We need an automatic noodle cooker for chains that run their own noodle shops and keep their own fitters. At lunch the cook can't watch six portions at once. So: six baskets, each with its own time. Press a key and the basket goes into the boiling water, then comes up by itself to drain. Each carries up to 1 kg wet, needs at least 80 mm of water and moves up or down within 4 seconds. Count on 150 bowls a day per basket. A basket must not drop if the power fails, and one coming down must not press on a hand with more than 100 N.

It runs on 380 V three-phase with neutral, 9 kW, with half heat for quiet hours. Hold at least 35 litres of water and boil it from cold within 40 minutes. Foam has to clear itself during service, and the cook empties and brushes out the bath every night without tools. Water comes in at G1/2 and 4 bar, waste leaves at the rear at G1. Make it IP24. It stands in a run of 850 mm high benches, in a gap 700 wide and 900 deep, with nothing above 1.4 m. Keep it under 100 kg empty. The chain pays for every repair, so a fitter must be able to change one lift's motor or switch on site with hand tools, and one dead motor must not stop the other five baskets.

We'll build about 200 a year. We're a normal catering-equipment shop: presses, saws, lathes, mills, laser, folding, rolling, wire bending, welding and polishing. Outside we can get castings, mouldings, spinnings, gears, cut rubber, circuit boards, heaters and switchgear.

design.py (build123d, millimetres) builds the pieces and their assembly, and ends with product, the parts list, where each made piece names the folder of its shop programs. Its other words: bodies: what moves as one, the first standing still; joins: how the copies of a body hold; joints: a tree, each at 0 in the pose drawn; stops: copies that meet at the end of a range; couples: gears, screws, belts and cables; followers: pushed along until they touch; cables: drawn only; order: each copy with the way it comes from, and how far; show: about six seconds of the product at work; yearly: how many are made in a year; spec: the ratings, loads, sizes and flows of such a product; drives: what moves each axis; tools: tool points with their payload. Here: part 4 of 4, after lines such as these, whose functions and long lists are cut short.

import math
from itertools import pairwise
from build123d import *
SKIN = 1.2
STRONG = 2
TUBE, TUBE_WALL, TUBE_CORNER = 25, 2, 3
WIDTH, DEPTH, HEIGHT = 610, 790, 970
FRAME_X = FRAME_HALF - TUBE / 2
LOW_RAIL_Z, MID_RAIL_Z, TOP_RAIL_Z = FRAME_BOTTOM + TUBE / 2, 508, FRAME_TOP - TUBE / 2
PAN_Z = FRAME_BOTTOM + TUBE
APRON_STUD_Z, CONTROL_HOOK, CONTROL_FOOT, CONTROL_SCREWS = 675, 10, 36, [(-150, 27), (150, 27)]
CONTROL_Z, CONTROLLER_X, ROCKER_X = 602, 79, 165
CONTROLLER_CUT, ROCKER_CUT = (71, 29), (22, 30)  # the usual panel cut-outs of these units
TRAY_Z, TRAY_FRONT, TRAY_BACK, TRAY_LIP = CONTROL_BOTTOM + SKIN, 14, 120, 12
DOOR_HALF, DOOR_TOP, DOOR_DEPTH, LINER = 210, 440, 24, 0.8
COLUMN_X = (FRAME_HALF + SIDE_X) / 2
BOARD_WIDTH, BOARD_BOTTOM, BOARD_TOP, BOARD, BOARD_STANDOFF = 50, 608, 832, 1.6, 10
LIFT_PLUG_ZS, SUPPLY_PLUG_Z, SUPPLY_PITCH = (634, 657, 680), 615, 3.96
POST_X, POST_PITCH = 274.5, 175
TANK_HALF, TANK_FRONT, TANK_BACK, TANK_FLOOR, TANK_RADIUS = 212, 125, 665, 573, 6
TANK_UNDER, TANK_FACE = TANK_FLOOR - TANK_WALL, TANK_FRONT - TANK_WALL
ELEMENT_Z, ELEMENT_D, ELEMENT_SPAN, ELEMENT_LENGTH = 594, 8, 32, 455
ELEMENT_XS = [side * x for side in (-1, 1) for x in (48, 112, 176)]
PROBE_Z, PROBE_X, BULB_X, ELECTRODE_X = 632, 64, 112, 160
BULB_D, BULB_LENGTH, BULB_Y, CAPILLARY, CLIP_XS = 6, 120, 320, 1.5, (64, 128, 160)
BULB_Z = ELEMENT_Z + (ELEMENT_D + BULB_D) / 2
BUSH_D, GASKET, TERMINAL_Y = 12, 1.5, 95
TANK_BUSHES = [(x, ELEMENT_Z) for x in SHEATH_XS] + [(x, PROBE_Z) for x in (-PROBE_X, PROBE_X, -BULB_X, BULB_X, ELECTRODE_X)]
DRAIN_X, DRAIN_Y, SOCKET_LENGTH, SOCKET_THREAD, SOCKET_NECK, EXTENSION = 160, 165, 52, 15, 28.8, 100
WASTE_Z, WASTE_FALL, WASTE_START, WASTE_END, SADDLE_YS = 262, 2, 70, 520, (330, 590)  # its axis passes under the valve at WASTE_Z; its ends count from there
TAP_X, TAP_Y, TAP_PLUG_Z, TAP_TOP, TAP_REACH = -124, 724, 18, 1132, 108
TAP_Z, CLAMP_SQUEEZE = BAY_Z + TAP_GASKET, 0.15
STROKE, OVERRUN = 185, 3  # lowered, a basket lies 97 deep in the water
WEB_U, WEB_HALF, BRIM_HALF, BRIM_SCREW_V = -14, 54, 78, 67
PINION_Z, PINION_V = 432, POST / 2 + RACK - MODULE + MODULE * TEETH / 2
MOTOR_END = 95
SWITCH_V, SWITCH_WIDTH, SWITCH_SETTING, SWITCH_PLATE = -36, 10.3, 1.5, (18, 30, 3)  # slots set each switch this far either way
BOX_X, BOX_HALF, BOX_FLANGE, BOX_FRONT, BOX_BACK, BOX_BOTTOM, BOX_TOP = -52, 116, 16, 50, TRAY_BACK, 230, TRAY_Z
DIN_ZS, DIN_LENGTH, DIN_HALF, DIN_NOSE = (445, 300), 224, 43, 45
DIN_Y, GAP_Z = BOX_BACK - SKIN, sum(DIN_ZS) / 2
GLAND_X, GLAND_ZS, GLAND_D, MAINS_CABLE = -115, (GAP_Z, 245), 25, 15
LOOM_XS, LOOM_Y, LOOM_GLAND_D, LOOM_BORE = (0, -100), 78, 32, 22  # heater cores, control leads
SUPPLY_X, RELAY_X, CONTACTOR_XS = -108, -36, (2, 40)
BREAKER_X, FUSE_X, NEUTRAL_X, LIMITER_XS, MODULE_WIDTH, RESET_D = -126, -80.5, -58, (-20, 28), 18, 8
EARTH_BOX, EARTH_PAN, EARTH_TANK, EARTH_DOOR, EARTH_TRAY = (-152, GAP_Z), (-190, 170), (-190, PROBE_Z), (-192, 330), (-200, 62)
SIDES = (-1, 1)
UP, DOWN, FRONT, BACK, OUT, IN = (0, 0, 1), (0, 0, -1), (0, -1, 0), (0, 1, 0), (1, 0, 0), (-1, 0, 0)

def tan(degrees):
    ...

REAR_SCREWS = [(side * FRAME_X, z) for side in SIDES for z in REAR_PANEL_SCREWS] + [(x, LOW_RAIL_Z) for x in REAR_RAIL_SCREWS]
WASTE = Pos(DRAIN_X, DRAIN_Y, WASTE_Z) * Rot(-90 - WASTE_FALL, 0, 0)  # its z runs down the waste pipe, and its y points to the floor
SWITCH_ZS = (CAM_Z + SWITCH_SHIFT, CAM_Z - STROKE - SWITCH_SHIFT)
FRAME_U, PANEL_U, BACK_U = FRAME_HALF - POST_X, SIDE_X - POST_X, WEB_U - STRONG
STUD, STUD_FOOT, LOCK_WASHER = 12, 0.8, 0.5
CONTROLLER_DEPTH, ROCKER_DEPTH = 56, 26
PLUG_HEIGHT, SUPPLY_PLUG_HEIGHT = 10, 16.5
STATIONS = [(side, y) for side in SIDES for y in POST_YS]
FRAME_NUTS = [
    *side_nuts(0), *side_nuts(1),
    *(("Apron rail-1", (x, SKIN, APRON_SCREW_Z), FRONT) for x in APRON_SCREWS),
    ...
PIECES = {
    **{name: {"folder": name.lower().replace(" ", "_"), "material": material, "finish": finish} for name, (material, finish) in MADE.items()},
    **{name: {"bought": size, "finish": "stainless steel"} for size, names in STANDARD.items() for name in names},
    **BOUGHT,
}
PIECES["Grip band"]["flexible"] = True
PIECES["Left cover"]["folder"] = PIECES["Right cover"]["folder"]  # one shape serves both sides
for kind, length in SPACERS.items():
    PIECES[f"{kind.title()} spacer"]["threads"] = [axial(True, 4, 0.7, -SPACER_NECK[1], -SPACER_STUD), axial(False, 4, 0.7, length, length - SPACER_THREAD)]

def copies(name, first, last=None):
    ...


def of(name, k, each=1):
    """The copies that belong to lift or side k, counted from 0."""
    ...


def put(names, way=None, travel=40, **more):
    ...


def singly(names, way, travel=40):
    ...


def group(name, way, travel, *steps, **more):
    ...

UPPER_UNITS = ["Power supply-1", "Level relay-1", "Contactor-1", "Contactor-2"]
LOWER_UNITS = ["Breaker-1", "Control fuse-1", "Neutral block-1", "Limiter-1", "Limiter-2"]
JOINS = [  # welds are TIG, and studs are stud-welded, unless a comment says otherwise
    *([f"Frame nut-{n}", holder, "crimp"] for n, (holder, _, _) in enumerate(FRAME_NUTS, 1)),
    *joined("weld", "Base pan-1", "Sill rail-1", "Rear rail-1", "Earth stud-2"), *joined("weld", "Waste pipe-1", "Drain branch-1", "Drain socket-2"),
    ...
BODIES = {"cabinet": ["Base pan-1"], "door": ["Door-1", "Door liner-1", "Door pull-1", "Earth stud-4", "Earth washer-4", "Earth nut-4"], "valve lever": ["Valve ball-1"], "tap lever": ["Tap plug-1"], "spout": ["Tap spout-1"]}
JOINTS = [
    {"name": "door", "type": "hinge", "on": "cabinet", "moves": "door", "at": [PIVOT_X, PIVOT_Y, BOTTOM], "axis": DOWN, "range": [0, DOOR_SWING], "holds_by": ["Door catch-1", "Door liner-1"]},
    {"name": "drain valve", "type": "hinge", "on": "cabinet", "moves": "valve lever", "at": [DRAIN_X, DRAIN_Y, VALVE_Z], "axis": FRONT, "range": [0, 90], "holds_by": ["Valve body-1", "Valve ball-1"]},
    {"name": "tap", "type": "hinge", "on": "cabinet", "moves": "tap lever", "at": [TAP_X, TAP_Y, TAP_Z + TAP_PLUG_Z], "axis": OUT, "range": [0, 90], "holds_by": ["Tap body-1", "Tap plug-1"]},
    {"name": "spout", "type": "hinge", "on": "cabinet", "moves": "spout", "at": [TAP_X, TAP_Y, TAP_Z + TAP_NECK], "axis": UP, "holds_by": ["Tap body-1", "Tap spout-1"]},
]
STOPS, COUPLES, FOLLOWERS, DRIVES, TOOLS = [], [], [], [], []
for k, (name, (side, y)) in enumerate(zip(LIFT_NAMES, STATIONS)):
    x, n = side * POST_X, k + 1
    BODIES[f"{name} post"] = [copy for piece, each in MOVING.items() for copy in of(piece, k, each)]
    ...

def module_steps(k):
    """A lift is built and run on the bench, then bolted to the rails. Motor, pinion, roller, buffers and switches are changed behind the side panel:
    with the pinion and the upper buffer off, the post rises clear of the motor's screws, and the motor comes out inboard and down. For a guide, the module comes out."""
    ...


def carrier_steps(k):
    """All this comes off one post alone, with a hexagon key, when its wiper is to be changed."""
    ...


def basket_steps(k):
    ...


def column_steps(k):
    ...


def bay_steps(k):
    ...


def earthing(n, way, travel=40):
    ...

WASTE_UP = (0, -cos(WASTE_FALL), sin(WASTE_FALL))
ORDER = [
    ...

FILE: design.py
    *(step for n, plate in enumerate(copies("Front leg plate", 1, 2) + copies("Rear leg plate", 1, 2), 1) for step in group(plate[:-2].lower() + f" {n}", DOWN, 40, put(plate), put(f"Leg nut-{n}", UP))),
    put("Bay floor-1", IN, 80), put("Bay floor-2", OUT, 80), put("Earth stud-2", UP), put(copies("Bay guard", 1, 2), UP, 640),
    *(put([f"Frame nut-{n}" for n, (_, _, faces) in enumerate(FRAME_NUTS, 1) if faces == way], way, 80) for way in (FRONT, BACK, IN, OUT, UP, DOWN)),
    *group("tray", None, 0, put("Terminal tray-1"), put("Earth stud-5", UP), put(copies("Clinch nut", 13, 14), UP), path=[[0, 0, 4], [0, -130, 0]]),
    *group("box bracket", UP, 40, put("Box bracket-1"), put(copies("Clinch nut", 15, 16), BACK, 10)),
    put(copies("Pipe saddle", 1, 2), UP), *group("waste", UP, 40, put("Waste pipe-1"), put("Drain branch-1", UP), put("Drain socket-2", BACK)), put(copies("Leg", 1, 4), DOWN),
    *group("overflow hose", UP, 50, put("Overflow hose-1"), put("Overflow clamp-1", DOWN, 30), put("Overflow clamp-2", UP, 30)),
    *group("drain hose", WASTE_UP, 50, put("Drain hose-1"), put("Drain clamp-1", [-v for v in WASTE_UP], 30), put("Drain clamp-2", UP, 30)),
    *group(
        "switchgear", None, 0,
        put("Electrical box-1"), put(copies("Clinch nut", 1, 4), DOWN, 10), put(copies("Clinch nut", 5, 12), BACK, 10),
        put("Earth stud-1", FRONT, 80), *earthing(1, FRONT, 80), put("Gland-1", BACK), put("Gland nut-1", FRONT, 80),
        put(copies("DIN rail", 1, 2), FRONT, 80), put(copies("Rail screw", 1, 4), FRONT, 80), put(UPPER_UNITS + LOWER_UNITS, FRONT, 80),
        path=[[0, 0, -4], [0, -170, 0]],
    ),
    put(copies("Box screw", 1, 4), UP), put(copies("Box screw", 5, 6), FRONT, 80), put(copies("Loom gland", 1, 2), UP), put(copies("Loom nut", 1, 2), path=[[0, 0, -15], [0, -120, 0]]), *earthing(2, UP), *earthing(5, UP),
    *group(
        "top", UP, 540,
        put("Tank body-1"), put("Tank front-1", FRONT), put("Tank back-1", BACK), put(["Drain socket-1", "Overflow spigot-1"], DOWN), put("Drain plate-1", DOWN, 60), put(copies("Element rest", 1, 2), UP, 280),
        put(["Front ledge-1", "Cover ledge-1"], UP, 80), put("Centre rail-1", UP, 80), put("Earth stud-3", FRONT), put("Deck-1", UP), put(copies("Deck stud", 1, 4), DOWN),
        *group("backsplash", BACK, 60, put("Backsplash-1"), put("Backsplash end-1", IN), put("Backsplash end-2", OUT), put("Backsplash back-1", BACK), put("Tap plate-1", DOWN, 50)),
        *[put(name, path=[[0, 40, 0], [0, 0, 300]]) for name in copies("Bush gasket", 1, len(TANK_BUSHES))],
        *[put(name, path=[[0, 65, 0], [0, 0, 300]]) for name in copies("Element", 1, 6)],
        *singly(copies("Bush nut", 1, 12), FRONT),
        put(copies("Temperature probe", 1, 2) + copies("Limiter gland", 1, 2) + ["Level electrode-1"], path=[[0, 65, 0], [0, 0, 260]]),
        *singly(copies("Bush nut", 13, len(TANK_BUSHES)), FRONT), *earthing(3, FRONT),
        put("Front lagging-1", FRONT), put("Floor lagging-1", DOWN, 80), put("Drain extension-1", DOWN), put(["Valve body-1", "Valve ball-1"], DOWN),
    ),
    *[put(of("Deck nut", k, 2), path=[[0, 0, -45], [80 * side, 0, 0]]) for k, side in enumerate(SIDES)], put(copies("Backsplash screw", 1, 3), BACK, 120),
    put(copies("Limiter probe", 1, 2), UP, 280), put(copies("Bulb clip", 1, 6), UP, 280),  # each bulb is led in through its gland's hole before the packing is closed
    *group("apron", FRONT, 60, put("Apron-1"), put(copies("Panel stud", 1, 2), BACK)),
    put(copies("Panel nut", 1, 2), BACK), put(copies("Front screw", 1, 2), FRONT),
    *group(
        "controls", None, 0,
        put("Control panel-1"), put(copies("Controller", 1, 2), FRONT, 70), put(copies("Rocker case", 1, 2) + copies("Rocker", 1, 2), FRONT),
        path=[[0, 0, -CONTROL_HOOK], [0, -80, 0]],
    ),
    put(copies("Panel screw", 1, 2), DOWN), put("Box lid-1", path=[[0, -10, 0], [0, 0, -4], [0, -70, 0]]), put(copies("Lid screw", 1, 4), FRONT),
    put("Side lagging-1", IN), put("Side lagging-2", OUT), put("Back lagging-1", BACK),
    put("Door catch-1", UP), put(copies("Catch screw", 1, 2), UP),
    *group("lower pivot", FRONT, 40, put("Pivot bracket-1"), put("Pivot pin-1", DOWN)), put(copies("Pivot screw", 1, 2), OUT), put("Pivot washer-1", UP),
    *group("door", None, 0, put("Door-1"), put("Door liner-1", BACK), put("Earth stud-4", BACK), *earthing(4, BACK), put("Door pull-1", FRONT), path=[[0, 0, 15], [0, -60, 0]]),
    put("Pivot washer-2", FRONT), *group("upper pivot", None, 0, put("Pivot bracket-2"), put("Pivot pin-2", UP), path=[[0, 0, 15], [0, -60, 0]]), put(copies("Pivot screw", 3, 4), OUT),
    put("Door frame-1", FRONT), put(copies("Front screw", 3, 6), FRONT),
    *(step for k in range(6) for step in module_steps(k)),
    *(step for k in range(2) for step in column_steps(k) + bay_steps(k)),
    *group("rear", BACK, 60, put("Rear panel-1"), put("Gland-2", BACK), put("Gland nut-2", FRONT)), put(copies("Rear screw", 1, len(REAR_SCREWS)), BACK),
    put(copies("Jet plate", 1, 2), UP, 700), put("Standpipe seal-1", UP, 300), put("Standpipe-1", UP, 300),
    *group("left cover", UP, 520, put("Left cover-1"), put(copies("Hole collar", 1, 3), DOWN)),
    *group("right cover", UP, 520, put("Right cover-1"), put(copies("Hole collar", 4, 6), DOWN)),
    *(step for k in range(6) for step in carrier_steps(k)),
    *(step for k in range(6) for step in basket_steps(k)),
    put("Tap gasket-1", UP), put(["Tap body-1", "Tap plug-1", "Tap spout-1"], UP, 160), put("Tap nut-1", DOWN),
]


# Wiring
#
# Mains: 380 V, three phases with neutral and earth, 13.7 A a line, by a sheathed 5 x 4 mm2 cable from the wall isolator to the C20 breaker
#   with its 30 mA leakage trip. The machine has no stop button: the wall isolator cuts heaters and lifts together.
# Heat: two stages of 4.5 kW heat the one bath. Each runs from the breaker through the three poles of its limiter, then through its
#   contactor (25 A), to three elements of 220 V, 6.8 A in star, by 2.5 mm2 silicone cores. The limiter needs no supply and breaks the
#   heater current itself, also if the contactor has welded; its bulb is clipped across all three sheaths of its stage.
# Control: 220 V through the 4 A fuse; the level relay, the stage's rocker switch and its controller lie in series with the contactor's
#   coil. Each probe has a two-core lead to its controller, the electrode one to the level relay. The leads to the control panel end in
#   plug-in terminals, and swing forward with it.
# All single cores stay in the box or above the terminal tray; they pass from the one to the other in two glands, which grip them.
# Lifts: 24 V, 6.3 A from the power supply, by sheathed 2 x 1 mm2 and a 10 A plug to each timer board, which has a 3 A fuse. A board has one
#   DRV8870 with a shunt for each of its three motors (0.5 A running; limited to 1 A up and 0.47 A down), and reads each lift's current
#   and its two limit switches; all three leads, 2 x 0.25 mm2, end in that lift's plug. A descent turns back when its current passes
#   0.35 A or its key is pressed; a watchdog and a 5 s limit end any run. The top timer serves the front lift.
# Board: 5 V, 0.5 A from its own converter, for the controller chip, displays, keys and buzzer. It is lacquered against damp.
# Earth: to the stud in the box, from there to the tank and to the frame at the terminal tray, and from the frame's base pan to the door.
# Leads are tied into looms every 150; the ties are left off

PHASES, BLUE, EARTH, GREY, BLACK = ("#6b3f1d plastic", "black plastic", "grey plastic"), "#2a5db0 plastic", "#9bbf2e plastic", "light grey plastic", "black rubber"
POWER_CORE, CONTROL_CORE, MAINS_CORE, TWIN, SIGNAL, LIFT_LEAD, LANE, LOOM_LANE = 3.4, 2.6, 4, 5, 3, 4, 7, 5.5
(UPPER_TOP, UPPER_FOOT), (LOWER_TOP, LOWER_FOOT) = ((z + DIN_HALF, z - DIN_HALF) for z in DIN_ZS)
BREAKER_POLES = [BREAKER_X + MODULE_WIDTH * (k - 1.5) for k in range(4)]
BOARD_BACK = SKIN + BOARD_STANDOFF + BOARD
PLUG_Y = BOARD_BACK + PLUG_HEIGHT


def cable(d, finish, *corners):
    """Straight runs from corner to corner, joined by bends of three diameters' radius."""
    points = [Vector(c) for c in corners]
    ways = [(b - a).normalized() for a, b in pairwise(points)]
    through = [(points[0], ways[0])]
    for point, (before, after) in zip(points[1:], pairwise(ways)):
        setback = 3.1 * d * tan(before.get_angle(after) / 2)
        through += [(point - before * setback, before), (point + after * setback, after)]
    through.append((points[-1], ways[-1]))
    return {"d": d, "finish": finish, "through": [["cabinet", [round(v, 2) for v in at], [round(v, 3) for v in way]] for at, way in through]}


def link(d, finish, start, end, y, level):
    """From one terminal (x, z) in the box to another, by way of a level."""
    return cable(d, finish, (start[0], y, start[1]), (start[0], y, level), (end[0], y, level), (end[0], y, end[1]))


def step_over(start, end, y):
    """Corners from one place (x, z) in the box up to another, with a slant between."""
    return [(start[0], y, start[1]), (start[0], y, start[1] + 16), (end[0], y, end[1] - 16), (end[0], y, end[1])]


def loom(gland_x, column, rank, x, z):
    """Corners from x at the top of the upper row, through a gland in a lane of its own, up to z."""
    lane, y = gland_x + column * LOOM_LANE, LOOM_Y + rank * LOOM_LANE
    return [*step_over((x, UPPER_TOP), (lane, TRAY_Z - 8), y)[:-1], (lane, y, z)]


def across_to(way, x):
    return [*way, (x, *way[-1][1:])]


def stage_cables(k, side):
    cables, contactor, limiter, (power, control) = [], CONTACTOR_XS[k], LIMITER_XS[k], LOOM_XS
    lives, neutrals = ([side * (x + e * ELEMENT_SPAN / 2) for x in ELEMENT_XS[:2:-1]] for e in SIDES)
    poles = [contactor + MODULE_WIDTH / 2 * (pole - 1.5) for pole in range(4)]
    for pole, x in enumerate(lives):
        terminal, y = limiter + 15 * (pole - 1), 66 + 4 * pole + 12 * k
        cables += [
            link(POWER_CORE, PHASES[pole], (BREAKER_POLES[pole], LOWER_FOOT), (terminal, LOWER_FOOT), y, LOWER_FOOT - 14),
            cable(POWER_CORE, PHASES[pole], *step_over((terminal, LOWER_TOP), (poles[pole], UPPER_FOOT), y)),
            cable(POWER_CORE, PHASES[pole], *across_to(loom(power, side, pole - 1, poles[pole], ELEMENT_Z), x), (x, TERMINAL_Y, ELEMENT_Z)),
        ]
    neutral = across_to(loom(power, 0, side, poles[3], ELEMENT_Z + 22), neutrals[0])
    cables += [
        cable(POWER_CORE, BLUE, *step_over((NEUTRAL_X + 8 * k, LOWER_TOP), (poles[3], UPPER_FOOT), 92 + 4 * k)),
        cable(POWER_CORE, BLUE, *neutral, (*neutral[-1][:2], ELEMENT_Z), (neutrals[0], TERMINAL_Y, ELEMENT_Z)),
        *[link(POWER_CORE, BLUE, (a, ELEMENT_Z - 2), (b, ELEMENT_Z - 2), TERMINAL_Y + 3 + 4 * n, ELEMENT_Z - 22) for n, (a, b) in enumerate(pairwise(neutrals))],
    ]
    rocker, controller, probe_x, bulb_x = side * ROCKER_X, side * CONTROLLER_X, side * PROBE_X, side * BULB_X
    output, bulb_end, lane = loom(control, side, 0, contactor, CONTROL_Z + 36), side * (BULB_X - BULB_LENGTH / 2), BOX_X + BOX_HALF - 3.5
    capillary = across_to(loom(control + side, 0, 0, lane, PROBE_Z + 5), bulb_x)
    return cables + [
        cable(TWIN, GREY, *across_to(loom(control, side, -1, RELAY_X + 9 * side, CONTROL_Z + 8), rocker), (rocker, ROCKER_DEPTH, CONTROL_Z + 8)),
        cable(TWIN, GREY, (rocker, ROCKER_DEPTH, CONTROL_Z - 8), (rocker, 46, CONTROL_Z - 8), (controller + side * (CONTROLLER_CUT[0] / 2 - 0.2), 46, CONTROL_Z - 8)),
        cable(TWIN, GREY, *across_to(output, controller - side * 25), (controller - side * 25, 40, CONTROL_Z + 36), (controller - side * 25, 40, CONTROL_Z + CONTROLLER_CUT[1] / 2 - 0.2)),
        cable(SIGNAL, GREY, (probe_x, TERMINAL_Y, PROBE_Z), (probe_x, 66, PROBE_Z), (probe_x, 66, CONTROL_Z), (probe_x, CONTROLLER_DEPTH, CONTROL_Z)),
        cable(
            CAPILLARY, "stainless steel", (limiter, LOOM_Y, LOWER_TOP), (limiter, LOOM_Y, GAP_Z + 3 * side), (lane, LOOM_Y, GAP_Z + 3 * side), *capillary[1:], (bulb_x, LOOM_Y + 12, PROBE_Z),
            (bulb_x, TANK_FRONT + 25, PROBE_Z), (bulb_end - side * 8, TANK_FRONT + 55, BULB_Z), (bulb_end - side * 8, BULB_Y, BULB_Z), (bulb_end, BULB_Y, BULB_Z),
        ),
        cable(
            TWIN, "red plastic", *across_to(loom(control, side, 1, SUPPLY_X + 10 * side, SUPPLY_PLUG_Z - 10), side * FRAME_X),
            (side * COLUMN_X, 42, SUPPLY_PLUG_Z), (side * COLUMN_X, BOARD_BACK + SUPPLY_PLUG_HEIGHT, SUPPLY_PLUG_Z),
        ),
    ]


def lift_cables(k):
    """The two-core leads of the motor and of both switches. They keep inboard of all that moves, on the base pan, on the lift
    rail and between lagging and channels, and cross to the lift's plug at the front of the bay."""
    (side, y), place = STATIONS[k], k % 3
    motor_x, motor_y, motor_z = POST_X + BACK_U - 17, y + side * PINION_V, PINION_Z - MOTOR_END
    switch_x, switch_y, gap = POST_X + WEB_U + SWITCH_WIDTH / 2, y + side * (SWITCH_V - 8), y - side * POST_PITCH / 2
    lanes, crossings = (FRAME_X + 2 - 5 * place, FRAME_X + 8 - 5 * place, FRAME_X + 7), (59 - LANE * place, 80 - LANE * place, 87 + LANE * place)
    levels = (PAN_Z + SKIN + LIFT_LEAD / 2, MID_RAIL_Z + (TUBE + LIFT_LEAD) / 2, SWITCH_ZS[0] + 8 * (1 - place))
    cables = []
    for n, (lane, cross, z) in enumerate(zip(lanes, crossings, levels)):
        x, plug = COLUMN_X + side * 5 * (1 - n), LIFT_PLUG_ZS[2 - place]
        if n == 0:
            way = [(motor_x, motor_y, motor_z), (motor_x, motor_y, z + 90), (lane, motor_y, z + 50), (lane, motor_y, z), (lane, cross, z), (lane, cross, z + 40), (x, cross, z + 100)]
        else:
            way = [(switch_x, switch_y, z), (switch_x, gap, z), (lane, gap, z), (lane, cross, z), (x, cross, z)]
        cables.append(cable(LIFT_LEAD, GREY if n else BLACK, *((side * a, b, c) for a, b, c in [*way, (x, cross, plug), (x, PLUG_Y, plug)])))
    return cables


def box_cables():
    (high, low), peeled, (power, control) = GLAND_ZS, BOX_BACK - 14, LOOM_XS
    stud, lane, pan_stud = (EARTH_BOX[0], DIN_Y - STUD, EARTH_BOX[1]), BOX_X - BOX_HALF + 4.4, (*EARTH_PAN, PAN_Z + SKIN + STUD)
    cores = [(GLAND_X + dx, peeled, high + dz) for dx, dz in ((-4.5, 0), (-2.5, -4), (2.5, -4), (4.5, 0))]
    to_tank, to_tray = loom(power, 0, 0, lane, PROBE_Z - 8), loom(control, 0, -1, lane, PROBE_Z - 8)
    return [
        cable(MAINS_CABLE, BLACK, (GLAND_X, DEPTH, low), (GLAND_X, 330, low), (GLAND_X, 200, high), (GLAND_X, peeled, high)),
        *[cable(MAINS_CORE, colour, core, (pole, 68, core[2]), (pole, 68, LOWER_TOP)) for colour, core, pole in zip((*PHASES, BLUE), cores, BREAKER_POLES)],
        cable(MAINS_CORE, EARTH, (GLAND_X, peeled, high + 4), (GLAND_X, 88, high + 4), (stud[0], 88, stud[2]), stud),
        link(POWER_CORE, BLUE, (BREAKER_POLES[3], LOWER_FOOT), (NEUTRAL_X, LOWER_FOOT), 94, LOWER_FOOT - 14),
        link(CONTROL_CORE, PHASES[0], (BREAKER_POLES[0], LOWER_FOOT), (FUSE_X, LOWER_FOOT), 100, LOWER_FOOT - 14),
        *[cable(CONTROL_CORE, PHASES[0], *step_over((FUSE_X, LOWER_TOP), (x, UPPER_FOOT), y)) for x, y in ((SUPPLY_X + 30, 100), (RELAY_X - 13, 104))],
        *[cable(CONTROL_CORE, BLUE, *step_over((NEUTRAL_X - 8, LOWER_TOP), (x, UPPER_FOOT), y)) for x, y in ((SUPPLY_X + 43, 100), (RELAY_X + 13, 108))],
        cable(SIGNAL, GREY, *across_to(loom(control, 0, 1, RELAY_X, PROBE_Z), ELECTRODE_X), (ELECTRODE_X, TERMINAL_Y, PROBE_Z)),
        cable(POWER_CORE, EARTH, stud, (lane, LOOM_Y, stud[2]), *to_tank[1:], (EARTH_TANK[0], LOOM_Y, EARTH_TANK[1]), (EARTH_TANK[0], TANK_FACE - STUD, EARTH_TANK[1])),
        cable(POWER_CORE, EARTH, stud, (lane, to_tray[0][1], stud[2]), *to_tray[1:], (*EARTH_TRAY, PROBE_Z - 8), (*EARTH_TRAY, TRAY_Z + STRONG + STUD)),
        {"d": POWER_CORE, "finish": EARTH, "through": [["cabinet", pan_stud, UP], ["cabinet", [EARTH_DOOR[0], 125, EARTH_DOOR[1] + 50], FRONT], ["door", [EARTH_DOOR[0], DOOR_DEPTH + STUD, EARTH_DOOR[1]], FRONT]]},
    ]


CABLES = [*box_cables(), *(c for k, side in enumerate(SIDES) for c in stage_cables(k, side)), *(c for k in range(6) for c in lift_cables(k))]
OUTLET = list((WASTE * Pos(0, 0, WASTE_END + SOCKET_LENGTH - 4)).position)

product = {
    "name": "Six-basket automatic-lift noodle cooker",
    "yearly": 200,
    "pieces": PIECES,
    "bodies": BODIES,
    "joins": JOINS,
    "joints": JOINTS,
    "stops": STOPS,
    "couples": COUPLES,
    "followers": FOLLOWERS,
    "drives": DRIVES,
    "tools": TOOLS,
    "cables": CABLES,
    "order": ORDER,
    "show": [
        {"move": {"left front": -STROKE, "right middle": -STROKE, "left rear": -STROKE}, "seconds": 3},
        {"move": {"left front": 0, "right middle": 0, "left rear": 0, "right front": -STROKE, "left middle": -STROKE, "right rear": -STROKE}, "seconds": 3},
        {"move": {"right front": 0, "left middle": 0, "right rear": 0}, "seconds": 3},
    ],
    "spec": {
        "grams": 80000,
        "volts": 380,
        "watts": 9000,
        "ip": 24,
        "size": [WIDTH, DEPTH, None],
        "mates": [["Tap body-1", "G1/2"], ["Drain socket-2", "G1"]],
        "hot": {name: 110 for name in copies("Element", 1, 6)},
        "flows": [
            {"of": "water", "bar": 4, "in": [TAP_X, TAP_Y, TAP_Z - 30], "out": [TAP_X, TAP_Y - TAP_REACH, TAP_TOP - TAP_REACH / 2 - 8], "open": {"tap": 90}, "shut": {"tap": 0}, "bore": 5},
            {"of": "hot water", "bar": 0.03, "in": [DRAIN_X, DRAIN_Y, TANK_FLOOR - 2], "out": OUTLET, "open": {"drain valve": 90}, "shut": {"drain valve": 0}, "bore": 15},  # shut for water below the standpipe's rim; the overflow always joins behind the valve
        ],
    },
}
